**Background**

We are a contract maker of household appliances; we mould plastics in-house and assemble by hand. An appliance brand, which renegotiates our prices every year, wants a robot vacuum and mop with an arm. Socks, toys and slippers on the floor make ordinary robots steer round them and leave the dirt. This one picks them up first.

**Goals**

- Pick up objects of up to 300 g and 60 mm thickness from the floor, up to 150 mm ahead of the robot.
- Clean under furniture with 90 mm of clearance. The rigid body fits a 400 mm circle; soft bristles may project.
- Suction of 22 kPa, and 45 minutes of cleaning at full suction.
- Mop up to the skirting board along at least one side, and hold the wet mop 10 mm off the floor when crossing carpet.
- Raise the body by 8 mm on demand, for sills and thick rugs.
- Travel at 0.35 m/s.

**Constraints**

- 100,000 a year, at a works cost of 320 US dollars. Moulds are written off over two years.
- Mass of 6 kg at most.
- A stop control on top cuts the power of every motor. The arm must then hold its load.
- IEC 60335-1 and 60335-2-2.
- The brand's existing dock is fixed. It supplies 20 V through two sprung contacts, 49.5 mm above the floor and 45 degrees to each side of straight back. Its water nozzle stands 57 mm high, 34 degrees left of straight back. Its emptying mouth, 40 x 11 mm, lies under the robot, 47.5 mm behind the centre.
- Benches have powered screwdrivers and small hand presses, but no automatic assembly, so parts must go in from open sides.

# The design

**What the brief asks of the arm**

The hard case is 300 g held level at full stretch. The arm must also reach the floor over the robot's own front edge, then vanish into a body that passes under 90 mm. I set the body at 79.8 mm high and 350 mm across, with the bumper 3 mm ahead.

**Three layers in a bay**

The arm folds into a bay 70 x 212.5 mm, ahead of the centre and under a hatch. Mast, forearm with gripper, and upper arm lie in three layers, from 20.7 to 76.8 mm above the floor. The hatch's underside is at 78.2. The bay takes an upper arm of 170 mm between joints.

| Choice | Alternative | Why it loses |
|---|---|---|
| Arm inside the body | Arm folded on the lid | The stack is 56 mm high; 90 - 56 leaves 34 mm, less than the 38 mm battery |
| Mast that lifts the shoulder to 160 mm | Shoulder stays in the bay, 51 mm high | To clear the bay's front edge the upper arm must rise at some 30 degrees. The elbow is then 136 mm up, and the 154 mm of forearm and gripper touch the floor only about 95 mm ahead of the robot |
| Lead screw and push links for the mast | Worm set at its pivot | Even the elbow's small set is 26 mm high; the mast's layer has 18.6 |
| Right mop and side brush swing out | Both sides do | A second set of motors, arms and gears; the price aim rules it out, as one side is enough |
| Moulded half shells for the links | Die-cast links | Bearing seats would need machining; moulds spread over 200,000 robots give them directly |

**Five axes and a gripper**

Arm masses are estimates: upper arm 135 g, forearm 53 g, gripper 46 g.

| Axis | Needs | Has |
|---|---|---|
| Base | 0.18 N m, to bring 0.045 kg m² to 45 deg/s in 0.2 s | 0.08 N m x 72/14 = 0.41, rated 0.3 after losses |
| Mast | about 0.2 N m to raise the folded arm | 220 N of thrust at friction 0.15, on a lever of at least 7.2 mm: 1.6 N m |
| Shoulder | 0.3 kg x 9.81 x 0.316 m = 0.93, with the arm 1.27 N m | 0.12 x 30 x 0.43 = 1.5 N m |
| Elbow | 0.43, with forearm and gripper 0.50 N m | 0.06 x 30 x 0.44 = 0.8 N m |
| Wrist | 0.15 N m for 300 g held 50 mm off its axis | 0.15 N m |

With the power cut, the shoulder and elbow worms should hold: their lead angles are below 5 degrees, so they lock above a friction of about 0.08. The upright mast leans on a wall of the turntable, and the load presses it there. The wrist relies on the friction of its 256:1 gearhead.

One four-point bearing, 30 x 37 x 4, carries the base. The tilting moment of 1.4 N m passes into a 3 mm steel plate, whose screws stand 60 mm apart: 1.4 / (2 x 0.06) = 12 N each on average.

The finger pads open to 70 mm and press with 0.1 N m / 38 mm = 2.6 N each. That holds 300 g at a friction of 0.57. At peak torque 0.28 is enough, and the worm keeps the squeeze if it locks like the elbow's.

Tipping is remote: at worst the arm stands level and square to the line from caster to left wheel. The load then turns about that line with 0.3 x 9.81 x 0.31 = 0.9 N m, with the arm 1.2, against roughly 4.2 N m from the body.

**Wheels and the raised body**

Two 70 mm wheels, 250 mm apart, and a front caster carry the robot. Three gear stages make 60:1, so 7,000 rpm gives 0.43 m/s. Two wheels at 0.22 N m pull 2 x 0.22 / 0.035 = 12.6 N, a quarter of the weight.

Each gearcase is also the suspension arm, which saves a part. A wheel load of 26 N, overhung by 11.8 mm on a bearing span of 10.8, puts 54 N on the inner bearing, which is rated at 435 N statically.

A cam pushes each arm down. Its 3.8 mm stroke acts 29 mm from the pivot, with the axle at 69; with the tilt of the pad that makes 10 mm. A screw lowers the caster by as much.

**Air, water and mops**

A 38 x 160 mm roller feeds a bin behind it. A filter, a duct and a 22 kPa blower follow. The bin's floor port lies over the dock's mouth.

Two 124 mm mops turn behind the wheels. At 12 mm of lift their discs reach 18.8 mm, just under the chassis floor at 19. The right mop swings by 66 degrees and then reaches 4 mm past the robot's side.

**Materials and processes**

| Pieces | Material | Process, and what it asks |
|---|---|---|
| Chassis, gearcases, arm shells, brush hood | PA6-GF30 | Injection moulding; drafted walls, links split in their middle plane |
| Upper shell, bumper, top covers, bezel | PC-ABS | Injection moulding; colour from the resin, surface from the mould |
| Bottom cover, ducts, tank | ABS | Injection moulding |
| Bin, windows, hatch | PC | Injection moulding; only the hatch is painted |
| Plastic gears | Acetal against PA6 | Injection moulding; like never runs on like |
| Arm base, turntable | Zinc | Die casting; bearing seats and teeth machined |
| Base plate, push links | Steel DC01 | Stamping, then drilling |
| Shoulder and elbow worm sets | 16MnCr5 | Turning, hobbing, hardening; ground seats |
| Lead screw; its nut | 11SMnPb30; brass C360 | Turning |
| Fingers | Stainless steel 316 | Metal injection moulding; teeth, blade and pad seat in one |
| Mop pads; air seals | Felt; foam | Die cutting |

Chassis and bottom cover shrink unlike. Five of the cover's screws locate it round the battery, and the three far ones stand in slots.

**Bought parts, cables and hoses**

Motors, bearings, blower, pump, cameras and sensors are bought. Eight cells give 14.4 V x 6.4 Ah = 92 Wh. Nothing aboard exceeds the dock's 20 V, so the robot needs no mains insulation.

The arm's two cable trunks rise through the hollow turntable and run inside the links, with slack coiled at shoulder and elbow. Body leads run under the deck; 2 x 3 mm silicone hoses carry water.

**Assembly and service**

1. Close the arm's shells round their finished shafts, and build the arm on its plate.
2. Put the wheel modules into the chassis from below; add mop drives, brush module, blower and tank from above.
3. Lift the arm into its bay from below and screw its plate from above, then fit the main board and upper shell.
4. Add bezel, keys, bumper, battery and bottom cover, then roller, mops, bin and top covers.

The magnetic top covers lift off by hand and bare the screws of bezel and upper shell, which come off in that order. The battery lies behind the bottom cover's eight screws, a trade for a flat underside.

**Check against the brief**

| Target | Verdict |
|---|---|
| 300 g | Met in torque at shoulder and elbow. The wrist only just carries a load centred 50 mm off its axis; for a slipper held by its end it needs a stronger motor, or a grip nearer the middle. Grip on slippery objects to be tested |
| 60 mm thick | Met, 70 |
| 150 mm ahead | Met, about 175 at the floor |
| 90 mm clearance | Met, 79.8 |
| 400 mm circle | Met; with mop and side brush swung out the outline fits about 390. Turning on the spot sweeps 366 with both in, but some 415 with the mop out, so the controller must swing it in first |
| 22 kPa | Met by the blower's rating; at the floor to be tested |
| 45 minutes | About 55 from 92 Wh at some 100 W; to be tested |
| Mop to the skirting | On the right, if the robot follows the wall within the mop's 4 mm of reach; to be tested |
| Mop 10 mm up | Met, 12 |
| Body raised 8 mm | 10 by geometry, but the deck yields under the cams and may leave 8 to 9; to be tested |
| 0.35 m/s | Met, 0.43 at rated motor speed |
| 6 kg | About 5 estimated; to be weighed |
| Stop control | Met: one switch turns off the transistor that feeds all motors, and a flip-flop on the main board, fed straight from the battery, holds it off until the power key resets it. If only the controller latched the stop, a hung one could let the motors restart as the button springs back |
| Arm holds its load | The mast presses on its stop with 1.4 N m / 8 mm = 175 N, and its moulded edge must be shown to bear that; the worms need a friction of 0.08, so their creep, and the wrist, are to be tested; whichever slips needs a brake |
| Standards | To be tested |
| Dock | Met for charging and water; plates 36 mm square and seat lie at its positions. The emptying port lies over the mouth, but 19 mm above the floor, and the mop pads reach its rear corners: the brand must tell us the mouth's height and seal, so that we can bring the port down to it and make the pads smaller or move them clear |
| Hand assembly | Met; parts enter from open sides. The benches cannot weld, so roller core and tank lid, both ABS on ABS, are joined with solvent cement, applied by hand; that costs curing time and fume extraction, and the tank's joint is to be tested for leaks |
| 320 dollars | Not costed; one-sided swings, moulded links and gearcases that double as suspension serve it. The 21 motors, besides blower and pump, must be priced, and the bench hours for 100,000 a year worked out |

Known weak spots: the tank holds only about 70 ml and needs frequent refills. The side brush cannot lift off carpet.

design.py (build123d, millimetres) builds the pieces and their assembly, and ends with product, the parts list, where each made piece names the folder of its shop programs. Its other words: bodies: what moves as one, the first standing still; joins: how the copies of a body hold; joints: a tree, each at 0 in the pose drawn; loops: pins that close a linkage; couples: gears, screws, belts and cables; followers: pushed along until they touch; rolls: how it runs on the floor; springs: their two ends; cables: drawn only; order: each copy with the way it comes from, and how far; show: about six seconds of the product at work; along: threaded on before the wire is fixed; limbs: a latch, tab or flap that bends as part of its piece; yearly: how many are made in a year; spec: the ratings, loads, sizes and flows of such a product; drives: what moves each axis; tools: tool points with their payload. Part 1 of 5:

FILE: design.py
"""Vacuum and mop robot with a five-axis arm that folds under a hatch. The front is -x, the left side -y."""

import math
from functools import cache

from build123d import *


# ---------------------------------------------------------------- Body
RADIUS, HEIGHT = 175, 79.8
WALL, THIN = 3, 1.6
DRAFT = 0.6
FLOOR, REAR_FLOOR, DECK = 8, 19, 72  # undersides of the chassis, of its part over the mops, and of the deck
PLATE = 3  # thickness of floors and deck
FLOOR_TOP, REAR_TOP, DECK_TOP = FLOOR + PLATE, REAR_FLOOR + PLATE, DECK + PLATE
LID_UNDER = HEIGHT - THIN
RIM_TOP, RIM_INSIDE, DECK_RADIUS, LID_RADIUS = 77.6, 169.5, 168.6, 162.5
LID_LIP = 2.5  # the covers overhang their skirts, so that a fingertip lifts them
SKIRT, ARCH = 8, 20  # lowest edge of the rear wall, and its edge over the mops
BUMPER_END, WALL_END = 9, 18.5  # where the bumper and the rear wall end, behind the centre
BUMPER_LOW, BUMPER_TRAVEL = 12.5, 3
BUMPER_BLEND, BUMPER_BEVEL = 4, (1.2, 4)  # of its upper edge; depth and height of the band along its lower edge
SEAM_X, SEAM = -23, 0.4
HATCH = [(-85, -118, 6), (-15, -118, 7), (-15, -70, 12), (-3.5, -46, 12), (-3.5, 93, 12), (-17, 118, 8), (-85, 118, 6)]
HATCH_GAP = 1
BEZEL = [(-103, 103, 14), (-103, -103, 14), (-89, -126, 12), (-9, -126, 12), (7, -98, 14), (7, 98, 14), (-9, 126, 12), (-89, 126, 12)]
BEZEL_TOP = 79.2
KEYS_X = -128
KEYS = [(-13.5, -16, 4), (13.5, -16, 4), (17, 0, 30), (13.5, 16, 4), (-13.5, 16, 4), (-17, 0, 30)]
KEY_PITCH, KEY_AXIS, KEY_BAR, KEY_ROCK = 15, 77.2, 1.4, 4  # the panel rocks onto one switch or the other
KEY_FOOT = [(KEYS_X + x, y, 1) for x, y in ((-5, 26), (5, 26), (5, 32), (-5, 32))]
LIGHT_X, LIGHT_LENGTH = -100, 31
STOP_AT, STOP_SIZE, STOP_TRAVEL = (-92.6, -76.5), (10, 27), 1
STOP_SWITCH = (5.8, 12.8, 6.5)  # with three pins 5.08 apart, as Omron D2F
NOTCH = [(137.5, -27.5, 9), (176, -37.5, 0), (176, 37.5, 0), (137.5, 27.5, 9)]
POCKET = [(138.5, -26, 8), (166.5, -29.5, 8), (166.5, 29.5, 8), (138.5, 26, 8)]
POCKET_FLOOR = [(155.5, -19.5, 1), (158.5, -20, 1), (158.5, 20, 1), (155.5, 19.5, 1)]
POCKET_LOW, POCKET_EYE = 71, (158.5, 163, -17, 17)
CONTACT_ANGLE, CONTACT_SIZE, CONTACT_Z, CONTACT_RADIUS, CONTACT_T = 45, 36, 49.5, 174.2, 0.5
PORT_ANGLE, PORT_SIZE, PORT_Z, PORT_BACK = 31.5, (30, 23), 55, 167
SEAT_AT, PORT_EYE_AT, PORT_SLOT = (-8, 57), (7, 55), 4  # the slot under the shelf lies deeper
PANEL_HALF, PANEL_LOW, PANEL_TOP = 65, 18.5, 64
PILL_ANGLE, PILL_Z, PILL_SIZE = 15.5, 53, (28, 10)
FRONT_WINDOW, FRONT_WINDOW_Z = (76, 24), 55
SIDE_EYE_X, SIDE_EYE_Z = -6, 36  # wall sensor on the right side
HATCH_X, HATCH_Z, NECK_Y, NECK_WIDTH, NECK_REACH = 8, 70, (-36, 80), 3, 40  # hinge under the bezel
SHELL_POSTS = [(x, s * y) for x, y in ((-153.5, 37), (-84, 125.5), (32, 154.8), (149, 52.5)) for s in (-1, 1)]
BEZEL_SCREWS = [(-107, -50), (-107, 50), (12, -60), (12, 50)]
FRONT_MAGNETS, REAR_MAGNETS = [(-116, -100), (-116, 100)], [(105, -105), (105, 105)]
FRONT_PEGS, REAR_PEGS = [(-40, -146), (-40, 146)], [(0, -146), (0, 146)]
MAGNET_D, MAGNET_H = 5, 2
BUMPER_TABS = [(x, s * y) for x, y in ((-153, 22), (-60, 144)) for s in (1, -1)]
TAB_HALF, TAB_TOP, TAB_PEG = 7, 77.1, 4.4
TAB_FLOAT = (0.3, 0.3, 2.5, 2.5)  # sideways travel of the bumper at each peg: it slides on the front ones, and swings about them
BUMPER_SPRING_Y, BUMPER_SPRING_X, BUMPER_SPRING_Z, BUMPER_SPRING_L = 72, -153, 72.3, 20
BUMPER_SPRING_D, BUMPER_SPRING_WIRE = 5, 0.5
VANE_Y, VANE_GAP = 52, 5
SERVICE_WINDOW, HOSE_WINDOW = (-147, -124, 35, 65), (80, 100, -127, -107)  # the shell's leads and hose are plugged in through these
DECK_POST = (24, 0)  # props the rear lid
BAY = (-85, -15, -101, 111.5)
BIN, BIN_KEY = (36, 90, -40, 40), 10  # one corner is cut off, so that it seats one way only

# Thread-forming screws: pilot holes and clearance holes
PILOT = {1.7: 1.35, 2.2: 1.75, 2.9: 2.3}
CLEAR = {1.7: 1.9, 2.2: 2.5, 2.9: 3.2}
WAFER_HEAD = (7, 0.9)  # diameter and height, of the size 2.2

LEAD_IN, PUNCH_FLAT = 0.3, 0.2
SHAFT_D = 3  # of the small gear motors, with a flat of 0.5
D_BORE, STEEL_BORE = SHAFT_D - 0.04, SHAFT_D + 0.04  # of moulded parts that are pressed on them, and of sintered ones that retaining compound holds; the flat drives
CROSS_PIN, PINNED_SHAFT = 1, SHAFT_D - 0.02  # worms and lead screw slide on their shafts and are pinned
FLANGE_T, EAR_T = 2.5, 1.5  # square flanges and ears of the gear motors
FLANGE_CORNER, FLANGE_PAD = 0.8, 1.2  # radius of a flange's corners, and width of the ribs that bear on it

# ---------------------------------------------------------------- Chassis, boards and sensors
CHASSIS_RADIUS, STEP_X, BRUSH_ROOF = 171.6, 33.2, 20
RAMP_AT, RAMP_FOOT, RAMP_ANGLE = (20, 0), 171.6, 20  # outside this circle the underside rises to the bumper's edge
FLANK_X = 12.8  # ahead of it the chassis leaves the bumper its travel
MOP_ROOM = [(STEP_X, -110, 0), (45, -110, 0), (45, -200, 0), (200, -200, 0), (200, 200, 0), (45, 200, 0), (45, 110, 0), (STEP_X, 110, 0)]
BRUSH_ROOM = [(-93, 86, 6), (-133, 58, 6), (-190, 58, 0), (-190, 150, 0), (-121, 150, 0), (-93, 104, 10)]
BATTERY_WELL, BATTERY_ROOF = (-126.5, -88, -81, 57), 46.2
BATTERY = (37, 135, 38)
NEAR_SCREWS = [(-121, -91), (-138, 45), (-138, -45), (-100, 70), (-96, -90)]  # of the bottom cover, round the battery; their spigots locate it
FAR_SCREWS = [(-78.5, -134), (-78.5, 134), (-24, -106.5)]  # by the wheels; they stand in slots, as cover and chassis shrink unlike
COVER_SCREWS = NEAR_SCREWS + FAR_SCREWS
COVER_HOLE, COVER_SLOT = 2.8, 3.2
COVER_SEATS = [(NEAR_SCREWS, 4.9, 7.2), (FAR_SCREWS, 5.3, 7.6)]  # in the cover: the well for the screw's head, and the spigot round it
COVER_SOCKETS = [(NEAR_SCREWS, 7.8, 10), (FAR_SCREWS, 8.6, 11.6)]  # in the chassis: the pocket for the spigot, and the boss round it
PIVOT_POST = (3.6, 1.4)  # on the cover, under each end of the wheels' pivot pins
COVER_T = 2
BOARD_T = 1.6
MAIN_Z, ARM_BOARD_Z = 58.5, 11.8
MAIN_BOARD = [(-146, -78, 2), (-128, -106, 2), (-88.5, -106, 2), (-88.5, 73, 2), (-146, 73, 2)]
SPREADER = [(-146, -76, 2), (-135, -92, 2), (-98, -92, 2), (-98, -66, 2), (-88.5, -66, 2), (-88.5, 66, 2), (-146, 66, 2)]  # it leaves the stop switch's pins free
MAIN_SCREWS = [(-126, -80), (-93, -55), (-93, 51.5), (-110, 0)]
PLUGS = {  # on the main board; those whose leads come from the upper shell lie under its service windows
    "right cam": (-126.9, 69), "side swing": (-116, 69), "side brush": (-105.1, 69), "mop swing": (-94.2, 69),
    "right wheel": (-139.1, 62), "wall": (-128, 52), "right mop": (-117.5, 43), "right lift": (-106, 43), "roller lift": (-94.6, 43),
    "right barrier": (-141, 44.5), "right plate": (-131, 44.5), "right receiver": (-141, 38), "upward": (-131, 38),
    "right rear cliff": (-142.5, 30), "right cliff": (-142.5, 22.5), "right front cliff": (-142.5, 15), "camera": (-142.5, 7), "arm": (-92.5, 20), "level": (-92.5, 5),
    "left front cliff": (-142.5, -7.5), "carpet": (-142.5, -15), "left cliff": (-142.5, -22.5), "left rear cliff": (-142.5, -30), "pump": (-92.5, -26),
    "left barrier": (-141, -44.5), "left plate": (-131, -44.5), "left receiver": (-141, -38), "left cam": (-117.5, -43.5), "left mop": (-106, -43.5), "left lift": (-94.6, -43.5),
    "hatch": (-140.4, -62), "caster lift": (-129.5, -62), "left wheel": (-117.3, -62), "roller": (-103.9, -62), "speaker": (-92.5, -64), "battery": (-116.5, -100), "blower": (-98, -100),
}
ARM_PLUGS = {"feed": (-61, 94.5), "mast": (-64.6, 15.3), "elbow": (-51.9, 15.3), "hand": (-38.7, 15.3), "base": (-27.3, 46)}
ARM_BOARD = (-80, -24, 12, 98)
ARM_BOARD_SCREWS = [(x, y) for x in (-75.5, -28.5) for y in (16.5, 93.5)]
PLATE_EDGE = [(x, y, 2.7) for x, y in ((BAY[0] + 0.3, BAY[2] + 0.3), (BAY[1] - 0.3, BAY[2] + 0.3), (BAY[1] - 0.3, BAY[3] - 0.3), (BAY[0] + 0.3, BAY[3] - 0.3))]
PLATE_SCREWS = [(x, y) for x in (BAY[0] + 5, BAY[1] - 5) for y in (BAY[2] + 5, BAY[3] - 5)]
SPREADER_T, SPREADER_HOLE, THERMAL_PAD_T, PAD_HOLES = 1.5, 3.2, 1, 5.4
SPACER_D, SPACER_T = 5, 0.8  # under both boards; they let the thermal pad be squeezed by a fifth
SPREADER_Z = MAIN_Z - SPACER_T - SPREADER_T
BATTERY_PLUG, BATTERY_PLUG_SIZE, BATTERY_PLUG_SEAT = (-103, -71), (10, 16), 52  # the pack plugs into the roof of its well
BATTERY_PLUG_EARS = [(BATTERY_PLUG[0] + s * 9, BATTERY_PLUG[1]) for s in (-1, 1)]
BATTERY_AT = (sum(BATTERY_WELL[:2]) / 2, sum(BATTERY_WELL[2:]) / 2)
BAY_WAY, WHEEL_WAY = (-90, -82, 63, 79), (-57, -45, 115, 121)  # of the cables
KEY_TOP = MAIN_Z + BOARD_T + 5.3
STOP_TIP = MAIN_Z + BOARD_T + 7.7
SENSOR_SIZE, SENSOR_EAR, SENSOR_SEAT = (10, 10, 9), 8.5, 6
BARRIER_X = -152.5
CLIFF_SENSORS = [(x, s * y, z, -90 - s * turn) for x, y, z, turn in ((-162.5, 26, 18, 0), (-34, 159.3, 12.5, 0), (55, 152.5, REAR_TOP, 20)) for s in (-1, 1)]  # x, y, z, turn
FLOOR_SENSORS = CLIFF_SENSORS + [(-135, -67, 12.5, 180)]  # the last finds carpets
WALL_SENSOR = (SIDE_EYE_X, 162.5, SIDE_EYE_Z - 4, -90)
CAMERA_X, CAMERA_POSTS, CAMERA_SEAT = -165, [(-162, -36), (-162, 36)], 48
SPEAKER_AT, SPEAKER_D, SPEAKER_Z = (-104, -108), 28, 14.2
CASTER_X, CASTER_WELL, CASTER_ROOF, CASTER_R, CASTER_TRAIL, CASTER_TOP = -149, 39.4, 31.4, 14, 5, 41
CASTER_LIFT, CASTER_LIFT_AT, CASTER_LIFT_FACE = 10, (-136.5, -28), 36
CASTER_PINS, CASTER_PIN_LOW, CARRIER_TOP, CASTER_WELL_TOP = [(-137, 26), (-146, -27)], 13, 53, 33

# ---------------------------------------------------------------- Wheels
WHEEL_X, WHEEL_R, WHEEL_Y, WHEEL_WIDTH, RIM_R = 5, 35, 125, 16, 30
WHEEL_STAGES = [(0.5, 12, 48), (0.7, 12, 45), (0.7, 12, 48)]  # module, pinion, wheel
SHIFT = 0.3  # of the pinions' teeth; the wheels have as much less
GEAR_X = [WHEEL_X - sum(m * (a + b) / 2 for m, a, b in WHEEL_STAGES[k:]) for k in range(4)]  # motor, two idler pins, axle
CASE_Y, CASE_DEPTH, CASE_WALL = 134, 14, 1.5
GEAR_WIDTH, PLANE_A, PLANE_B = 4.8, 1.9, 7.3
AXLE_BEARING_Z, STUB_BEARING_Z, AXLE_PLAY, STUB_BOSS_TOP = 0.8, 12.3, 0.3, 16  # the axle floats between a lip of the case and one of the cover
GEARCASE = [(-68.5, 15, 4), (14, 15, 12), (32, 30, 6), (32, 40, 6), (14, 54.5, 12), (-68.5, 54.5, 10)]
CASE_SCREWS = [(-60, 46), (-31, 20.5), (-31, 50), (27, 35)]
PIVOT, PIVOT_D, PIVOT_Y, PIVOT_L, SPRING_PEG = (-64, 19), 4, 112.6, 40, (-48, 48)
SPRING_Y, SPRING_D, SPRING_WIRE, WHEEL_SPRING_X, SPRING_HOOK_X = 157.5, 7, 1, SPRING_PEG[0] + 2.5, 22
WHEEL_WELL, WELL_ROOF = (-70.5, 43, 114.3, 150.8), 55
CAM_MOTOR_X, CAM_X, CAM_Y, CAM_Z, CAM_R, CAM_THROW, CAM_HUB = -26.5, -33, 143.5, 62.6, 6.4, 1.9, 6

# ---------------------------------------------------------------- Brushes, mops, air and water
ROLLER_X, ROLLER_Z, ROLLER_R, ROLLER_HALF, ROLLER_LIFT, VANE_TWIST = 10, 19.2, 19, 80, 6, 60
ROLLER_SHOULDER, ROLLER_SLIDE = ROLLER_HALF + 0.6, 5.4  # with the guard off, the roller slides so far, off its spindle
HOOD_LOW, HOOD_TOP, HOOD_HALF, HOOD_END = 6, 41, 21.7, 88
CHIMNEY, CHIMNEY_TOP = (12, 31, -24, 24), 52  # of the hood; it slides in the inlet duct
DUCT_LOW, DUCT_TOP, DUCT_FACE, DUCT_SCREWS = 47.3, 70, 33.1, [(24, -27.5), (24, 27.5)]
AIR_IN, AIR_OUT = (0, 59.5, 40, 11), (0, 63, 46, 9)  # windows of the bin: y, z, width, height
DUMP_X = 47.5  # of the port in the bin's floor, through which the dock empties it
FLAP, FLAP_T, FLAP_LAP = (44, 17), 1, 3.5  # rubber flaps over inlet and port, glued along one edge
FLAP_ROOT, FLAP_SWING = FLAP[1] / 2 - FLAP_LAP, 70
GUARD_LOW, SKID_LOW, MOUTH = 4.2, 1.2, (-4.5, 25.5)
GUARD_LIP, GUARD_LIP_T = (2 * ROLLER_HALF - 1, 5), 1
TONGUE_Y, LATCH_Y, LATCH_ROOT, LEDGE, LEDGE_TOP, BARB = 45, 22, 38, 1.2, 8, 0.6
ROLLER_NECK = 85.5  # where its bearings begin
HOOD_PINS, HOOD_LIFT = [(42, -80), (39, 46)], (49.5, -48)  # guides and lift lie toward the heavy end, where the motor is
LUG, LUG_LOW = (13, 3), 38  # the upright of the angle by which the hood rests on its nut
HOOD_PIN_L, HOOD_BORE, HOOD_SLEEVE_TOP = 45, 3.5, 65  # the bores are wide, as hood and chassis shrink unlike
SPUR, BRUSH_TEETH, SWING_TEETH, PINION_TEETH = 0.8, 24, 40, 14
BRUSH_STEP = SPUR * BRUSH_TEETH
BOX_HALF, BOX_LID, BOX_SPLIT, BOX_FLOOR, BOX_BACK = 12.4, -2.6, -4.1, -9.9, -11.2  # brush gearbox, from the top of its hub
BOX_GEARS = (-9.5, -4.5)
IDLER_PIN, IDLER_BOSS_END = (3, 10), -12.8  # the pin stands in a boss of the case, and the idler turns on it; the gearbox is greased
BOX_SCREWS = [(BRUSH_STEP / 2, -8.9), (1.5 * BRUSH_STEP, 8.9)]
BRUSH_MOTOR_HOLES, ROLLER_DRIVE_ANGLE = 6.5, 62
SIDE_PIVOT, SIDE_ANGLE, SIDE_SWING, SIDE_Z = (-107, 94), 215, 85, 22.2
MOP_X, MOP_Y, MOP_D, PAD_HOLE, PAD_T, MOP_LIFT = 96, 62.5, 124, 33, 5, 12
MOP_RAISED = 6
MOP_ANGLE, SWING_LENGTH, MOP_SWING = 151, 50, 66
MOP_FACE, MOP_HOLES, MOP_SHAFT, HUB_MAGNET = 28.5, 9, (5, 14), 4
MOP_PINS, MOP_LIFT_AT, MOP_TOP = [(13, -19), (13, 19)], (25.5, 0), 56
MOP_SPRING_AT, MOP_SPRING_D, MOP_SPRING_WIRE, MOP_SPRING_LOW = (21, 14), 4.5, 0.5, 25.2
MOP_SPRING_L = MOP_TOP - 2 + MOP_RAISED - MOP_SPRING_LOW
GUIDE_D, GUIDE_BORE, GUIDE_LOW = 3, 3.2, 25
LIFT_FACE, NUT_Z = 49, MOP_TOP - 2  # mops and hood only rest on their nuts, so they ride up freely
NUT_FLANGE, NUT_HUB, NUT_EYE = (11, 2.5), (6, 3.5), 7  # width and height of a nut's two steps, and the hole round its hub
NUT_TOE = 7.6  # two toes slide along the mop's cup or the hood's lug, and keep the nut from turning however far these ride up
FLOAT = 2  # and they sink so far to follow the floor
SWING_FACE, SIDE_SWING_FACE = 34, 30.5
SWING_HUB, SWING_HUB_LOW = (6, 7), 26.4  # across flats, length
BIN_WALL = 2.2
BIN_TOP, FILTER_X, FILTER_TOP, FOAM_T, FAN_FACE = 73.5, (75, 82), 69, 4.5, 93.2
GRIP_X, CATCH_Z, CATCH_WIDTH, CATCH_DEPTH = 56, (69.5, 71.9), 8, 0.6  # of the bin's lid
FINGER_WELL, WELL_DEPTH = (53, 72, 2, 20), 12
BLOWER_X, BLOWER_TOP, BLOWER_SCREWS = 126, 57, [(99, -30), (99, 30), (154, -27)]
TANK = [(49, -94, 4), (112, -94, 4), (112, -122, 6), (80, -144, 6), (49, -144, 4)]
TANK_TOP, TANK_NIPPLES, TANK_EARS = 54, [(70, -104), (92, -118)], [(62, -89.5), (117, -108)]
VENT_AT, LEVEL_AT = (100, -102), (103, 38)  # the level sensor lies on the tank's inner side: x, z
NIPPLE, NIPPLE_BORE = 2.9, 1  # for silicone hose 2 x 3
DRIP_RING, DRIP_SLOTS = (31, 39), 8  # in the mop discs, under the nozzles
PUMP_AT, PUMP_Z, LEFT_NOZZLE = (133, -66), 46, (126, -44.5)
SWING_NOZZLE = (33.5, -8.5)  # from the right mop; it swings out with it

# ---------------------------------------------------------------- Arm, folded
ARM_X, BASE_Y = -52, -27
MAST_Y, MAST_Z = -36, 30  # J2
MAST_LENGTH, MAST_OFFSET, UPPER_LENGTH, FOREARM_LENGTH, GRIPPER_LENGTH = 130, 20.7, 170, 69, 84.5
SHOULDER_Y, SHOULDER_Z = MAST_Y + MAST_LENGTH, MAST_Z + MAST_OFFSET  # J3
SKIN, LINK_HALF, WIDE, NARROW, CHEEK, LOBE, SHOULDER_LOBE = 1.2, 9.3, 17, 12, 12.4, 11.3, 14.6
HARNESS_WAY, PILOT_SPIGOT = 2.4, (3.4, 0.6)
SMALL_WORM, LARGE_WORM = (0.6, 7), (0.8, 9.6)  # module and pitch diameter: of elbow and grip, and of the shoulder
WORM_TEETH, SECTOR_TEETH = 30, 20
ELBOW_RISE, WORM_RISE = [(d + module * WORM_TEETH) / 2 for module, d in (SMALL_WORM, LARGE_WORM)]  # of the worms, which lie in line, over their joints
ELBOW_AT = (-UPPER_LENGTH, WORM_RISE - ELBOW_RISE)
ELBOW_Y, ELBOW_Z = SHOULDER_Y + ELBOW_AT[0], SHOULDER_Z + ELBOW_AT[1]  # J4
WRIST_DROP = 6.3  # J5 lies so far under J4
FINGER_Y = (SMALL_WORM[1] + SMALL_WORM[0] * SECTOR_TEETH) / 2
SMALL_TIP, LARGE_TIP = [d + 2 * module for module, d in (SMALL_WORM, LARGE_WORM)]
JOURNAL, WORM_BACKLASH = 6.006, 0.03
WORM_STEPS, SHOULDER_WORM_STEPS = [[(6.008, -12.5, -9.5), (7, -9.5, -8.6), (5.2, -8.6, -5.5), (tip, -5.5, 5.5), (5.2, 5.5, 9), (4.008, 9, 14)] for tip in (SMALL_TIP, LARGE_TIP)]  # journals ground to m5
WORM_CHAMFER = 2.5  # modules, at both ends of a hardened thread, so that it runs out blunt
GRIP_WORM_STEPS = [(5.2, -4.8, -3.8), (SMALL_TIP, -3.8, 3.8), (5.2, 3.8, 6.7)]
WORM_MOTOR, WORM_BORE = -13.6, 7.4
WORM_PIN, GRIP_PIN, SCREW_PIN = -7.3, 5, 52
WHEEL_FACE, WHEEL_SEAT, JOINT_BEARING_Z, JOINT_END, JOINT_FLATS = 6, 7, 7.8, 15.6, 4.5
SHAFT_STEPS = [(JOURNAL, -JOINT_END, -JOINT_BEARING_Z), (WHEEL_SEAT + 0.02, -JOINT_BEARING_Z, JOINT_BEARING_Z), (JOURNAL, JOINT_BEARING_Z, JOINT_END)]  # journals k5
DRIVE_HUB = (10, 3.3)  # across flats, length
ANCHOR, LINK_LENGTH, LINK_T, LINK_EYE, LINK_Z = (12.5, -5), 28, 1.5, 3.1, 3.7
NUT_X = ANCHOR[0] + math.sqrt(LINK_LENGTH**2 - ANCHOR[1] ** 2)
NUT_STROKE = NUT_X - ANCHOR[1] - math.sqrt(LINK_LENGTH**2 - ANCHOR[0] ** 2)
SCREW_D, SCREW_PITCH, SCREW_BORE, SCREW_MOTOR = 5, 0.8, 7, 58
SCREW_STEPS = [(SCREW_D, 15.5, 45.5), (3.8, 45.5, 47.5), (JOURNAL, 47.5, 51), (7.5, 51, 53), (JOURNAL, 53, 56.5)]
NUT_STEPS = [(3, -11, -3.5), (9, -3.5, 3.5), (3, 3.5, 11)]
MAST_END, MAST_SCREWS = 110.5, [(7, 6.1), (106.4, -5), (106.1, 2.7)]
MAST_STOP = 7.5  # so far above its pivot the upright mast leans on the turntable's wall
UPPER_SCREWS = [(13, -11.1), (-72, WORM_RISE), (-105, WORM_RISE), (ELBOW_AT[0] - 13.3, ELBOW_AT[1] + 2.8)]
FOREARM_START, WRIST_MOTOR, WRIST_BEARING = 19, 49, 59.8
RING_WIRE, RING_GAP, RING_GROOVE = 0.8, 2, (9.2, 0.5)  # snap ring DIN 7993 A10; its groove's bottom diameter and radius
WRIST_RING, WRIST_NOSE = WRIST_BEARING - RING_WIRE / 2, WRIST_BEARING - 1.8  # the ring lies behind the bearings, on the spindle's nose
WRIST_SWING, BASE_SWING, OVERRUN = 90, 180, 2  # the controller finds both joints at their stops, just past the range
FOREARM_SCREWS = [(53.6, -WRIST_DROP + s * 5.85) for s in (-1, 1)]
PALM_HALF, GRIP_MOTOR, FINGER_X, FINGER_SWING = 9, 29, 35, 48
FINGER_PAD, FINGER_PAD_T = [(x, y, 2) for x, y in ((-8, -5.7), (8, -5.7), (8, 5.7), (-8, 5.7))], 1.5
FINGER_TIP, FINGER_HOOK = (GRIPPER_LENGTH - FINGER_X - 0.8, 0.05 - FINGER_Y), 32  # the pads lean in, so that they close behind a round object
PALM_SCREWS = [(13, -11.5), (13, 11.5)]
TURNTABLE_TEETH, BASE_MOTOR_ANGLE, BASE_MOTOR_Z = 72, -45, 22
BASE_BEARING_Z, TURNTABLE_RIM, TURNTABLE_WEB, TURNTABLE_TOP, CUP_FLOOR = 12.6, 14, 18.1, 19.8, 14.6
SPIGOT = (30.01, 32)  # and its shoulder
BASE_SEAT, STOP_LUG = 36.98, 10  # the lugs that stop the turntable are so many degrees wide
BASE_EARS, BASE_TOP, EAR_TOP = [(-25, -44), (-25, 27), (27, 27), (27, -44)], 13.6, 14
RETAINER, RETAINER_CIRCLE = (7.8, 32.2, 2), 6.2
GROMMET = (5.8, 8.1, 3.8)  # bore, outside, length
BEARINGS = {"Base": (30, 37, 4), "Joint": (6, 10, 3), "Worm": (4, 13, 5), "Screw": (6, 13, 3.5), "Wrist": (10, 15, 3), "Roller": (10, 15, 4), "Axle": (10, 15, 4), "Stub": (5, 8, 2.5)}

# ---------------------------------------------------------------- Motors, all 12 V with Hall encoders
MOTORS = {  # as sold, grams, diameter, length, mount, half pitch of the face holes, shaft's diameter and length, flat
    "Base": ("planetary gear motor 12 x 38, 64:1, 12 V 1.2 W, 0.08 N m, 100 rpm", 22, 12, 38, "ears", 0, SHAFT_D, 8, True),
    "Mast": ("planetary gear motor 16 x 44, 25:1, 12 V 5 W, 0.115 N m, 290 rpm, cross-drilled shaft", 42, 16, 44, "square", 0, PINNED_SHAFT, 8, False),
    "Shoulder": ("planetary gear motor 16 x 48, 30:1, 12 V 5 W, 0.12 N m, 240 rpm, cross-drilled shaft", 46, 16, 48, "square", 0, PINNED_SHAFT, 7.8, False),
    "Elbow": ("planetary gear motor 12 x 40, 20:1, 12 V 3 W, 0.06 N m, 320 rpm, cross-drilled shaft", 23, 12, 40, "square", 0, PINNED_SHAFT, 7.8, False),
    "Wrist": ("planetary gear motor 10 x 28, 256:1, 12 V 0.7 W, 0.15 N m, 25 rpm", 11, 10, 28, "square", 0, SHAFT_D, 8, True),
    "Grip": ("planetary gear motor 10 x 24, 64:1, 12 V 0.9 W, 0.05 N m, 110 rpm, cross-drilled shaft", 9, 10, 24, "square", 0, PINNED_SHAFT, 12.2, False),
    "Hatch": ("planetary gear motor 10 x 28, 64:1, 12 V 0.7 W, 0.045 N m, 100 rpm, long shaft", 11, 10, 28, "square", 0, SHAFT_D, 8.4, True),
    "Wheel": ("flat dc motor 32 x 19, 12 V 4 W, 4.5 mN m, 7000 rpm", 60, 32, 19, "face", 8.5, 2, 7, True),
    "Cam": ("planetary gear motor 12 x 38, 256:1, 12 V 1.5 W, 0.25 N m, 30 rpm, square flange", 24, 12, 38, "square", 0, SHAFT_D, 8.4, True),
    "Swing": ("planetary gear motor 12 x 38, 256:1, 12 V 1.5 W, 0.25 N m, 30 rpm, with ears", 24, 12, 38, "ears", 0, SHAFT_D, 8, True),
    "Lift": ("gear motor 10 x 24 with lead screw M3 x 20, 16:1, 12 V 0.9 W, 0.012 N m, 600 rpm", 9, 10, 24, "ears", 0, SHAFT_D, 20, False),
    "Roller": ("planetary gear motor 20 x 40, 8:1, 12 V 11 W, 0.065 N m, 1200 rpm", 58, 20, 40, "face", BRUSH_MOTOR_HOLES, SHAFT_D, 11, True),
    "Side brush": ("planetary gear motor 20 x 40, 36:1, 12 V 4 W, 0.11 N m, 200 rpm", 58, 20, 40, "face", BRUSH_MOTOR_HOLES, SHAFT_D, 11, True),
    "Mop": ("spur gear motor 33 x 30, 30:1, 12 V 5 W, 0.15 N m, 200 rpm", 90, 33, 30, "face", MOP_HOLES, *MOP_SHAFT, True),
}
CROSS_HOLES = {"Mast": SCREW_MOTOR - SCREW_PIN, "Shoulder": WORM_PIN - WORM_MOTOR, "Elbow": WORM_PIN - WORM_MOTOR, "Grip": FINGER_X + GRIP_PIN - GRIP_MOTOR}

# ================================================================ Sketch and feature helpers
def polar(r, angle, about=(0, 0)):
    return about[0] + r * math.cos(math.radians(angle)), about[1] + r * math.sin(math.radians(angle))


def lean(height, draft=DRAFT):
    return abs(height) * math.tan(math.radians(draft))


def rect(x0, x1, y0, y1, r=0):
    return [(x0, y0, r), (x1, y0, r), (x1, y1, r), (x0, y1, r)]


def centred(x, y, width, height, r=0):
    return rect(x - width / 2, x + width / 2, y - height / 2, y + height / 2, r)


def shifted(points, dx=0, dy=0, side=1):
    return [(x + dx, side * (y + dy), r) for x, y, r in points]


def hull(*circles):
    """Corners of the taut band round circles (x, y, r) that are listed anticlockwise."""
    normals = []
    for a, b in zip(circles, circles[1:] + circles[:1]):
        normals.append(math.degrees(math.atan2(b[1] - a[1], b[0] - a[0]) - math.acos((a[2] - b[2]) / math.dist(a[:2], b[:2]))))
    points = []
    for k, (x, y, r) in enumerate(circles):
        wrap = (normals[k] - normals[k - 1]) % 360
        count = math.ceil(wrap / 140)
        points += [(*polar(r / math.cos(math.radians(wrap / count / 2)), normals[k - 1] + wrap * (i + 0.5) / count, (x, y)), r) for i in range(count)]
    return points


def outline(points, z=0, inset=0):
    """A sketch at height z: the polygon of corners (x, y, radius), drawn in by inset."""
    if sum(a[0] * b[1] - b[0] * a[1] for a, b in zip(points, points[1:] + points[:1])) < 0:
        points = points[::-1]
    spots, corners = [Vector(x, y, z) for x, y, _ in points], []
    for k, spot in enumerate(spots):
        come, go = (spot - spots[k - 1]).normalized(), (spots[(k + 1) % len(spots)] - spot).normalized()
        turn = math.atan2(come.cross(go).Z, come.dot(go))
        inward = Vector(-(come + go).Y, (come + go).X).normalized()
        tip = spot + inward * (inset / math.cos(turn / 2))
        r = points[k][2] and max(points[k][2] - math.copysign(1, turn) * inset, 0.4)
        reach = r * math.tan(abs(turn) / 2)
        corners.append((tip - come * reach, tip + inward * math.copysign(r / math.cos(turn / 2) - r, turn), tip + go * reach))
    edges = []
    for (a, middle, b), after in zip(corners, corners[1:] + corners[:1]):
        if (a - b).length > 1e-6:
            edges.append(Edge.make_three_point_arc(a, middle, b))
        if (after[0] - b).length > 1e-6:
            edges.append(Edge.make_line(b, after[0]))
    return Face(Wire(edges))


def block(points, z0, z1, inset=0, draft=DRAFT):
    """The outline extruded from z0 to z1, narrowing by its draft on the way."""
    straight = Solid.extrude(outline(points, z0, inset), (0, 0, z1 - z0))
    if not draft:
        return straight
    sides = [f for f in straight.faces() if abs(f.normal_at().Z) < 0.5]
    return straight.draft(sides, Plane((0, 0, z0), z_dir=(0, 0, math.copysign(1, z1 - z0))), draft)


def slab(points, z0, z1, inset=0):
    """An extrusion without draft, for low walls and bought parts."""
    return block(points, z0, z1, inset, 0)


def bevel(points, z0, z1, inset0, inset1):
    return Solid.make_loft([outline(points, z0, inset0).outer_wire(), outline(points, z1, inset1).outer_wire()], ruled=True)


def peg(at, d, z0, z1, draft=DRAFT):
    """A boss or a cored hole: d across at z0, narrowing by its draft toward z1."""
    plane = Plane((*at, z0), x_dir=(1, 0, 0), z_dir=(0, 0, math.copysign(1, z1 - z0)))
    if not draft:
        return Solid.make_cylinder(d / 2, abs(z1 - z0), plane)
    return Solid.make_cone(d / 2, d / 2 - lean(z1 - z0, draft), abs(z1 - z0), plane)


def disc(at, d, z0, z1):
    return peg(at, d, z0, z1, 0)


def rod(d, a, b):
    way = Vector(b) - Vector(a)
    return Solid.make_cylinder(d / 2, way.length, Plane(a, z_dir=way))


def turned(profile, start=0, end=360):
    """A profile of corners (r, z, radius) revolved about z."""
    return Solid.revolve(Plane.XZ * outline(profile), end - start, Axis.Z).rotate(Axis.Z, start)


def stepped(*steps):
    """Profile of a shaft from steps (diameter, from, to), with both ends chamfered for lead-in."""
    points = [p for d, a, b in steps for p in ((d / 2, a, 0), (d / 2, b, 0))]
    (r0, z0, _), (r1, z1, _) = points[0], points[-1]
    return [(0, z0, 0), (r0 - LEAD_IN, z0, 0), (r0, z0 + LEAD_IN, 0), *points[1:-1], (r1, z1 - LEAD_IN, 0), (r1 - LEAD_IN, z1, 0), (0, z1, 0)]


def along_x(solid):
    """A feature drawn in (y, z) and extruded along x."""
    return Plane.YZ * solid


def along_y(solid):
    """A feature drawn in (x, z) and extruded along -y."""
    return Plane.XZ * solid


def spun(solid, angle):
    return solid.rotate(Axis.Z, angle)


def both_sides(*solids):
    return [s for solid in solids for s in (solid, solid.mirror(Plane.XZ))]


def cut(*solids):
    add(list(solids), mode=Mode.SUBTRACT)


def keep(solid):
    add(solid, mode=Mode.INTERSECT)


def hexagon(flats):
    return [(*polar(flats / math.sqrt(3), 60 * k), 0) for k in range(6)]


def d_section(d, z0, z1, flat=0.5, at=(0, 0)):
    """A shaft or bore with one flat, which faces +y."""
    return disc(at, d, z0, z1).cut(slab(centred(at[0], at[1] + d - flat, d, d), z0, z1))


def mouth(at, d, z, way):
    """The lead-in chamfer of a bore that runs up (1) or down (-1) from z."""
    return peg(at, d + 2 * LEAD_IN, z, z + way * (LEAD_IN + 0.5), 45)


def bearing_stub(z0, z1, straight=3, d=10.06):
    """A moulded seat for bearings, from its shoulder at z0: straight at first, then drafted and chamfered to lead them on."""
    way = math.copysign(1, z1 - z0)
    bend, nose = z0 + straight * way, z1 - LEAD_IN * way
    return [disc((0, 0), d, z0, bend), peg((0, 0), d, bend, nose), peg((0, 0), d - 2 * lean(nose - bend), nose, z1, 45)]


def sintered_chamfer(points, z0, z1, way=1):
    """Of an outline (1) or a hole (-1); it starts from a flat, which spares the punch a feather edge."""
    return bevel(points, z0, z1, way * PUNCH_FLAT, way * (PUNCH_FLAT + LEAD_IN))


def cross_hole(z, d=CROSS_PIN - 0.01):
    return rod(d, (-5, 0, z), (5, 0, z))


def gear(module, teeth, z, shift=0.0, thinned=0.06, phase=0.0):
    """Sketch of an involute gear of 20 degrees; a tooth points along +x when phase (in pitches) is 0."""
    pressure, pitch = math.radians(20), module * teeth / 2
    base, tip, root = pitch * math.cos(pressure), pitch + module * (1 + shift), pitch - module * (1.25 - shift)
    involute = lambda a: math.tan(a) - a
    half = lambda r: math.degrees((module * (math.pi / 2 + 2 * shift * math.tan(pressure)) - thinned) / pitch / 2 + involute(pressure) - involute(math.acos(min(base / r, 1))))
    low = base if base > root + 0.1 else root
    edges = []
    for k in range(teeth):
        spot = lambda r, side, ahead=0: (*polar(r, (k + phase + ahead) * 360 / teeth + side * half(r)), z)
        edges += [Edge.make_three_point_arc(*(spot(r, side) for r in (low, (low + tip) / 2, tip))) for side in (-1, 1)]
        edges += [Edge.make_line(spot(tip, -1), spot(tip, 1)), Edge.make_line(spot(root, 1), spot(root, -1, 1))]
        if low > root:
            edges += [Edge.make_line(spot(root, side), spot(low, side)) for side in (-1, 1)]
    return Face(Wire(edges))


def wall_radius(z, depth=0):
    """Radius of the drafted side wall at height z, depth under its outside."""
    return RADIUS - depth - lean(z - SKIRT)


def wall_cone(depth):
    return peg((0, 0), 2 * wall_radius(0, depth), 0, HEIGHT)


# ================================================================ Skin
def panel_opening(gap, reach=180):
    return along_x(slab([(-PANEL_HALF - 1, 0, 0), (PANEL_HALF + 1, 0, 0), (PANEL_HALF - 1, PANEL_TOP, 9), (1 - PANEL_HALF, PANEL_TOP, 9)], 150, reach, gap))


def contact_outline(inset):
    return along_x(slab(centred(0, CONTACT_Z, CONTACT_SIZE, CONTACT_SIZE, 3), 160, 180, inset))


def side_ports(side):
    """Recess and lead hole of a charging plate, and beside them the fill port (left) or the exhaust slots (right."""
    contact = [contact_outline(-0.2).cut(disc((0, 0), 2 * CONTACT_RADIUS, 0, HEIGHT)), rod(6, (168, 0, CONTACT_Z), (180, 0, CONTACT_Z))]
    openings = [centred(0, PORT_Z, *PORT_SIZE, 2)] if side < 0 else [centred(0, 35 + 5 * k, 28, 2.6, 1.2) for k in range(7)]
    way = Vector(*polar(6, side * (CONTACT_ANGLE - PORT_ANGLE)))  # the openings run the way of the plate's slide
    slots = [Solid.extrude(along_x(outline(o, CONTACT_RADIUS)).translate(-way), 2 * way) for o in openings]
    return [spun(s, side * CONTACT_ANGLE) for s in contact] + [spun(s, side * PORT_ANGLE) for s in slots]


def wall_openings(reach):
    """The arch over the mops, and the opening for the rear panel."""
    arch = [(-151, 0, 0), (-150.8, 11.5, 0), (-133, ARCH, 0), (-88, ARCH, 0), (-72, PANEL_LOW, 0)]
    return [along_x(slab(arch + [(-y, z, r) for y, z, r in arch[::-1]], 60, reach)), panel_opening(0, reach)]


def deck_pockets():
    """For the hatch's motor, shaft and hinges, and for the bumper's springs."""
    hinges = [rect(HATCH_X - 5.1, HATCH_X + 5.1, y0, y1) for y0, y1 in [(NECK_Y[0] + 5.25, NECK_Y[0] + 36)] + [(y - 10.4, y - 2.6) for y in NECK_Y]]
    spring = block(rect(-160, BUMPER_SPRING_X + BUMPER_SPRING_L, BUMPER_SPRING_Y - 2.8, BUMPER_SPRING_Y + 2.8), DECK_TOP, BUMPER_SPRING_Z - 2.6)
    return [block(hinge, DECK_TOP, HATCH_Z - 5) for hinge in hinges] + [block(centred(HATCH_X, NECK_Y[0] + 4.2, 3.6, 3), DECK_TOP, HATCH_Z - 1.8), *both_sides(spring)]


@cache
def make_upper_shell(ports=True):
    """Deck and rear wall in one moulding."""
    under = DECK + 1.2
    section = [(wall_radius(SKIRT), SKIRT, 0), (wall_radius(RIM_TOP), RIM_TOP, 1.8), (RIM_INSIDE + 0.6, RIM_TOP, 0.6), (RIM_INSIDE - 0.4, DECK_TOP, 0), (160, DECK_TOP, 0),
               (160, DECK, 0), (RIM_INSIDE, DECK, 0), (RIM_INSIDE + 0.6, under, 0), (wall_radius(under, WALL), under, 0), (wall_radius(SKIRT, WALL), SKIRT, 0)]
    spring_end = BUMPER_SPRING_X + BUMPER_SPRING_L
    troughs = [centred(HATCH_X, NECK_Y[0] + 21, 13.4, 34)] + [centred(HATCH_X, y - 7.5, 13.4, 9) for y in NECK_Y]
    with BuildPart() as shell:
        add(disc((0, 0), 2 * DECK_RADIUS, DECK, DECK_TOP))
        add(turned(section, -90, 90) & block(rect(WALL_END, 200, -200, 200), 0, HEIGHT))
        cut(*wall_openings(180))
        cut(*both_sides(slab(rect(BUMPER_END, WALL_END, LID_RADIUS + 1, 169), DECK, DECK_TOP)))  # gap behind the bumper
        # Seats on and under the deck
        add([peg(at, 7.6, DECK_TOP, LID_UNDER - MAGNET_H - 0.1) for at in FRONT_MAGNETS + REAR_MAGNETS])
        add([peg(at, TAB_PEG, DECK_TOP, TAB_TOP + 0.15) for at in BUMPER_TABS] + [peg((-80, y), 4, DECK_TOP, LID_UNDER - 0.1) for y in (-115, 116)] + [peg(DECK_POST, 5, DECK_TOP, LID_UNDER - 0.1)])
        add([peg(at, 5.2, DECK, DECK - 5) for at in BEZEL_SCREWS] + both_sides(slab(KEY_FOOT, DECK_TOP, KEY_AXIS - KEY_BAR / 2)))
        add(both_sides(peg((BARRIER_X, VANE_Y + SENSOR_EAR), 5.2, DECK, DECK - SENSOR_SEAT), block(rect(BUMPER_SPRING_X + 4, spring_end + THIN, BUMPER_SPRING_Y - 4.4, BUMPER_SPRING_Y + 4.4), DECK, 68),
                       *[block(centred(CAM_MOTOR_X + x, CAM_Y + 1, 1.6, 8), DECK, CAM_Z + 6) for x in (1.5, 30)],
                       *[block(centred(CAM_X + s * 3.6, CAM_Y, 2.2, 8), DECK, CAM_Z + CAM_HUB / 2 + 0.1) for s in (-1, 1)]))  # the lift cams bear on the last
        add([block(trough, DECK, HATCH_Z - 6.6) for trough in troughs])
        # Openings
        cut(slab(rect(*BAY, 3), DECK, DECK_TOP, -0.3), slab(rect(*BIN, 5), DECK, DECK_TOP, -1), slab(POCKET, DECK, DECK_TOP, 1.8))
        cut(*[slab(rect(-20, HATCH_X + 7, y - 3, y + 3), 60, DECK_TOP) for y in NECK_Y])
        cut(*deck_pockets(), block(rect(-2, HATCH_X - 1, NECK_Y[0] + 29.5, NECK_Y[0] + 35.5), 60, DECK))  # the last is for the lead of the hatch's motor
        cut(*both_sides(slab(rect(-165, BUMPER_SPRING_X + 4, BUMPER_SPRING_Y - 4.4, BUMPER_SPRING_Y + 4.4), DECK, DECK_TOP),
                        slab(rect(-170, BARRIER_X - 0.5, VANE_Y - VANE_GAP / 2, VANE_Y + VANE_GAP / 2), DECK, DECK_TOP), disc((BARRIER_X, VANE_Y + SENSOR_EAR), PILOT[2.2], DECK - SENSOR_SEAT, DECK_TOP)))
        cut(*[disc(at, CLEAR[2.9], DECK, DECK_TOP) for at in SHELL_POSTS], *[disc(at, PILOT[2.2], DECK_TOP, DECK - 5) for at in BEZEL_SCREWS], *[disc(at, PILOT[2.2], DECK, HEIGHT) for at in BUMPER_TABS])
        cut(*[disc(at, MAGNET_D + 0.1, LID_UNDER - 2 * MAGNET_H, HEIGHT) for at in FRONT_MAGNETS + REAR_MAGNETS], *[disc(at, 4.2, DECK, DECK_TOP) for at in FRONT_PEGS + REAR_PEGS])
        cut(slab(centred(KEYS_X, 0, 22, 8, 2), DECK, DECK_TOP), slab(centred(LIGHT_X, 0, 4, LIGHT_LENGTH, 1), DECK, DECK_TOP), slab(centred(*STOP_AT, 5.4, 5.4), DECK, DECK_TOP))
        cut(*both_sides(slab(rect(*SERVICE_WINDOW, 4), DECK, DECK_TOP)), slab(rect(*HOSE_WINDOW, 8), DECK, DECK_TOP), *[disc(at, CLEAR[2.2], DECK, DECK_TOP) for at in DUCT_SCREWS])
        if ports:
            cut(*side_ports(-1), *side_ports(1))
    return shell.part


def ahead(solid):
    """At rest the bumper stands out by its travel."""
    return solid.translate((-BUMPER_TRAVEL, 0, 0))


def bumper_windows():
    return [along_x(slab(centred(0, FRONT_WINDOW_Z, *FRONT_WINDOW, 6), -185, -164)), along_y(slab(centred(SIDE_EYE_X, SIDE_EYE_Z, 18, 10, 4), -180, -168))]

@cache
def make_bumper(windows=True):
    under, band = DECK_TOP + 0.2, BUMPER_LOW + BUMPER_BEVEL[1]
    section = [(wall_radius(BUMPER_LOW, BUMPER_BEVEL[0]), BUMPER_LOW, 0), (wall_radius(band), band, 0), (wall_radius(RIM_TOP), RIM_TOP, BUMPER_BLEND), (LID_RADIUS + 0.9, RIM_TOP, 0.4),
               (LID_RADIUS + 0.8, under, 0), (wall_radius(under, WALL), under, 0), (wall_radius(BUMPER_LOW, WALL), BUMPER_LOW, 0)]
    arch = [(-50, 0, 0), (50, 0, 0), (44, BRUSH_ROOF + 0.5, 0), (-44, BRUSH_ROOF + 0.5, 0)]
    with BuildPart() as bumper:
        # Slotted tabs, spring pads and the vanes of the light barriers
        add(both_sides(slab(rect(-171, BUMPER_TABS[0][0] + 6, BUMPER_TABS[0][1] - TAB_HALF, BUMPER_TABS[0][1] + TAB_HALF, 2), under, TAB_TOP),
                       slab(rect(BUMPER_TABS[2][0] - 9, BUMPER_TABS[2][0] + 6, BUMPER_TABS[2][1] - TAB_HALF, 166, 2), under, TAB_TOP),
                       slab(rect(-165, BUMPER_SPRING_X + 12, BUMPER_SPRING_Y - 4, BUMPER_SPRING_Y + 4), under, under + THIN), block(rect(BUMPER_SPRING_X - 2, BUMPER_SPRING_X, BUMPER_SPRING_Y - 2.6, BUMPER_SPRING_Y + 2.6), under, 69),
                       block(rect(-170, BARRIER_X - 4.5, VANE_Y - 0.8, VANE_Y + 0.8), under, DECK - 8)))
        keep(ahead(wall_cone(1.2)))
        add(ahead(turned(section, 80, 280)) & block(rect(-200, BUMPER_END + 0.4, -200, 200), 0, HEIGHT))
        cut(spun(along_x(slab(arch, 150, 180)), 142))  # the side brush swings out here
        # Each peg lies in the point of a V: the bumper yields backward, sideways and round, and its springs centre it again
        cut(*[slab(hull((x, y, TAB_PEG / 2), *[(x - BUMPER_TRAVEL, y + s * side, TAB_PEG / 2) for s in (1, -1)]), under, RIM_TOP) for (x, y), side in zip(BUMPER_TABS, TAB_FLOAT)])
        if windows:
            cut(*bumper_windows())
    return bumper.part


def glazing(opening, flange):
    """A pane that fills an opening of the side wall, with a flange that is bonded behind it."""
    return (opening & wall_cone(0.1)).fuse(flange & wall_cone(WALL))


def make_front_window():
    with BuildPart() as window:
        add(glazing(*[along_x(slab(centred(0, FRONT_WINDOW_Z, *FRONT_WINDOW, 6), -180, -160, inset)) for inset in (0.15, -2.5)]))
        cut(wall_cone(WALL + 1.1))
    return window.part


def make_side_window():
    with BuildPart() as window:
        add(glazing(*[along_y(slab(centred(SIDE_EYE_X + BUMPER_TRAVEL, SIDE_EYE_Z, 18, 10, 4), -180, -160, inset)) for inset in (0.15, -2.5)]))
        cut(wall_cone(WALL + 1.1))
    return window.part


def top_cover():
    """The round plate with its skirt, from which both covers are cut."""
    skirt = LID_RADIUS - LID_LIP
    plate = turned([(0, LID_UNDER, 0), (skirt - THIN, LID_UNDER, 0), (skirt - THIN + 0.1, DECK_TOP, 0), (skirt - 0.1, DECK_TOP, 0), (skirt, LID_UNDER, 0), (LID_RADIUS, LID_UNDER, 0), (LID_RADIUS - 0.05, HEIGHT, 0.8), (0, HEIGHT, 0)])
    return plate.cut(*[disc(at, 8, DECK, LID_UNDER) for at in SHELL_POSTS])  # gaps for the shell's screws


def cover_fixings(magnets, pegs):
    """Magnet seats and locating pegs."""
    add([disc(at, 7.6, LID_UNDER - MAGNET_H + 0.1, LID_UNDER) for at in magnets] + [peg(at, 4, LID_UNDER, DECK) for at in pegs])
    cut(*[disc(at, MAGNET_D + 0.1, DECK_TOP, LID_UNDER) for at in magnets], *[peg(at, 2, DECK, LID_UNDER) for at in pegs])


@cache
def make_front_cover():
    with BuildPart() as cover:
        add(top_cover())
        cut(along_y(slab([(SEAM_X - SEAM / 2, 70, 0), (180, 70, 0), (180, 81, 0), (SEAM_X - SEAM / 2 - 0.15, 81, 0)], -180, 180)))
        cut(slab(BEZEL, DECK, HEIGHT, -0.2), bevel(BEZEL, BEZEL_TOP - 0.1, HEIGHT + 0.2, 0.5, -4.5), slab(shifted(KEYS, KEYS_X), DECK, HEIGHT, -0.2))
        reliefs = [(x0, x1, s * y - w, s * y + w) for s in (-1, 1) for x0, x1, y, w in ((-170, -150, BUMPER_TABS[0][1] + 2, TAB_HALF + 4.5), (-70, -50, 153, 14), (-156, -132, BUMPER_SPRING_Y, 6))]
        cut(*[slab(rect(*r), DECK, LID_UNDER) for r in reliefs])  # the bumper's tabs pass here
        cover_fixings(FRONT_MAGNETS, FRONT_PEGS)
    return cover.part


@cache
def make_rear_lid():
    dish = 76.8
    with BuildPart() as lid:
        add(top_cover())
        add(bevel(NOTCH, DECK_TOP + 0.2, LID_UNDER + 0.1, -0.6, -9.6) & disc((0, 0), 2 * (LID_RADIUS - LID_LIP) - 1.2, DECK, HEIGHT))
        cut(along_y(slab([(SEAM_X + SEAM / 2, 70, 0), (SEAM_X + SEAM / 2 + 0.15, 81, 0), (-180, 81, 0), (-180, 70, 0)], -180, 180)))
        cut(slab(BEZEL, DECK, HEIGHT, -0.2), slab(NOTCH, DECK, HEIGHT), bevel(NOTCH, dish - 0.2, HEIGHT + 0.2, 0.5, -9))
        cover_fixings(REAR_MAGNETS, REAR_PEGS)
    return lid.part


@cache
def make_bezel():
    under = BEZEL_TOP - THIN
    with BuildPart() as bezel:
        add(block(BEZEL, DECK_TOP, BEZEL_TOP))
        add(bevel(HATCH, BEZEL_TOP, HEIGHT, -7, -5.8) & slab(rect(-84, 20, -130, 130), DECK, HEIGHT))  # the ridge round the hatch
        cut(slab(BEZEL, DECK_TOP, under, 1.3))
        cut(slab(HATCH, DECK, HEIGHT, -HATCH_GAP), bevel(HATCH, BEZEL_TOP - 0.2, HEIGHT + 0.2, -0.4, -3.4))
        # Screw tabs, and tongues that hold the hinge down
        add([slab(rect(*sorted((x + math.copysign(3.2, x), x - math.copysign(4.6 if x < 0 else 5.6, x))), y - 4, y + 4, 1), DECK_TOP, DECK_TOP + 1.2) for x, y in BEZEL_SCREWS])
        add([slab(rect(6, HATCH_X + 6, y0, y1), DECK_TOP, DECK_TOP + 1.2) for y0, y1 in ((NECK_Y[0] - 11, NECK_Y[0] - 4), (NECK_Y[0] + 5, NECK_Y[0] + 34), (NECK_Y[1] - 11, NECK_Y[1] - 4))])
        cut(*[disc(at, CLEAR[2.2], DECK, HEIGHT) for at in BEZEL_SCREWS], *[slab(rect(0, 10, y - 3, y + 3), DECK, DECK_TOP + 1) for y in NECK_Y])
        cut(slab(centred(LIGHT_X, 0, 2.4, LIGHT_LENGTH + 0.2, 1.1), DECK, HEIGHT), slab(centred(*STOP_AT, *STOP_SIZE, 2), DECK, HEIGHT, -0.2))
    return bezel.part


def make_hatch():
    with BuildPart() as hatch:
        extrude(outline(HATCH, LID_UNDER), THIN)
        chamfer(hatch.edges().group_by(Axis.Z)[-1], 0.4)
        # Seats for the goosenecks' feet
        feet = [rect(HATCH_X - NECK_REACH, HATCH_X - 22, y - NECK_WIDTH / 2, y + NECK_WIDTH / 2) for y in NECK_Y]
        add([slab(foot, LID_UNDER - 0.8, LID_UNDER, -0.85).cut(slab(foot, 0, HEIGHT, -0.05), slab(shifted(foot, 2), 0, HEIGHT, -0.05)) for foot in feet])
    return hatch.part


def make_gooseneck():
    """Hinge arm of the hatch, about its pivot."""
    inner, outer, half = 15.2, 19.4, NECK_WIDTH / 2
    foot = LID_UNDER - HATCH_Z
    with BuildPart() as neck:
        add(turned(rect(inner, outer, -half, half), 155, 270))
        add([slab(rect(-NECK_REACH, -13.5, foot - 2, foot), -half, half), slab(rect(-2.5, 2.5, -outer, 0), -half, half), peg((0, 0), 10, -half, half + 8)])
        cut(slab(rect(-NECK_REACH, 0, foot, 20), -half, half), peg((0, 0), 6.8, half + 8, half + 1), d_section(D_BORE + 0.01, -half, half + 1), mouth((0, 0), SHAFT_D, -half, 1))
    return neck.part


def make_key_panel():
    face, skirt = shifted(KEYS, KEYS_X), KEY_AXIS - KEY_BAR / 2
    with BuildPart() as panel:
        add(block(face, skirt, HEIGHT))
        chamfer(panel.edges().group_by(Axis.Z)[-1], 0.4)
        cut(block(face, skirt, LID_UNDER, 1.4))
        cut(along_y(slab([(KEYS_X, HEIGHT - 0.35, 0), (KEYS_X + SEAM, HEIGHT + 0.1, 0), (KEYS_X - SEAM, HEIGHT + 0.1, 0)], -20, 20)))  # the seam between the two keys
        # Torsion bars, their feet on the deck, and the stems down to the switches
        add(both_sides(*[slab(part, skirt, skirt + KEY_BAR) for part in (centred(KEYS_X, 21, KEY_BAR, 12), KEY_FOOT)]))
        add([peg((KEYS_X + s * KEY_PITCH / 2, 0), 3, LID_UNDER, KEY_TOP) for s in (-1, 1)])
    return panel.part


def make_light_strip():
    under = BEZEL_TOP - THIN
    with BuildPart() as strip:
        extrude(outline(centred(0, 0, 2.2, LIGHT_LENGTH, 1), under), THIN + 0.2)
        add([slab(centred(1, 0, 4.2, LIGHT_LENGTH + 4), under - 1.2, under), block(centred(0, 0, 2, LIGHT_LENGTH - 4), under - 1.2, MAIN_Z + 3.4)])  # flange and light guide
    return strip.part


def make_stop_button():
    under = BEZEL_TOP - THIN
    with BuildPart() as button:
        add(block(centred(0, 0, *STOP_SIZE, 2), DECK_TOP + STOP_TRAVEL, BEZEL_TOP))
        add(block(centred(0, 0, STOP_SIZE[0] - 4, STOP_SIZE[1] + 4, 1), DECK_TOP + STOP_TRAVEL, under))
        add([block(centred(0, 0, *size), DECK_TOP + STOP_TRAVEL, STOP_TIP) for size in ((5, 1.6), (1.6, 5))])
    return button.part


def scoop(z0, z1, grow):
    return Solid.make_loft([outline(POCKET_FLOOR, z0, -grow).outer_wire(), outline(POCKET, z1, THIN - grow / 2).outer_wire()], ruled=True)


@cache
def make_pocket():
    with BuildPart() as pocket:
        add(block(POCKET, DECK_TOP, HEIGHT))
        fillet(pocket.edges().group_by(Axis.Z)[-1], 0.6)
        cut(block(POCKET, DECK_TOP, LID_UNDER, 1.4))
        add(Solid.make_loft([outline(POCKET_FLOOR, POCKET_LOW - 1.4, -0.8).outer_wire(), outline(POCKET, LID_UNDER + 0.3, 1.1).outer_wire()], ruled=True))
        add(block(rect(*POCKET_EYE), LID_UNDER - 0.5, POCKET_LOW - 1.4, -1.4))  # the sensor's socket
        cut(scoop(POCKET_LOW, HEIGHT, 0), block(rect(*POCKET_EYE), POCKET_LOW - 2, HEIGHT))
    return pocket.part


@cache
def make_rear_panel():
    with BuildPart() as panel:
        add((panel_opening(0.4) & wall_cone(0)).cut(wall_cone(WALL)))
        lap = panel_opening(-4).cut(along_x(slab(rect(3 - PANEL_HALF, PANEL_HALF - 3, 0, PANEL_TOP - 3), 140, 180)), along_y(slab([(140, 0, 0), (180, 0, 0), (180, REAR_TOP + 1, 0), (140, REAR_TOP + 3, 0)], -100, 100)))
        add((lap & wall_cone(WALL)).cut(wall_cone(WALL + 1.2)))  # bonded behind the wall
        cut(slab(rect(0, 200, -100, 100), 0, PANEL_LOW), *both_sides(along_x(block(centred(polar(RADIUS - 1, PILL_ANGLE)[1], PILL_Z, *PILL_SIZE, 4), RADIUS, 150, -0.14))))
    return panel.part


def make_rear_window():
    """Drawn about the middle of the rear panel; the copies are turned to each side."""
    with BuildPart() as window:
        add(glazing(along_x(slab(centred(0, PILL_Z, PILL_SIZE[0] - 0.2, PILL_SIZE[1] - 0.3, 4), 150, 180)), along_x(slab(centred(0, PILL_Z, PILL_SIZE[0] - 0.2, PILL_SIZE[1] + 5, 2), 150, 180))))
        cut(wall_cone(WALL + 1.1))
    return window.part


def make_charging_plate():
    with BuildPart() as plate:
        add(contact_outline(0) & disc((0, 0), 2 * (CONTACT_RADIUS + CONTACT_T), 0, HEIGHT))
        cut(disc((0, 0), 2 * CONTACT_RADIUS, 0, HEIGHT))
    return plate.part
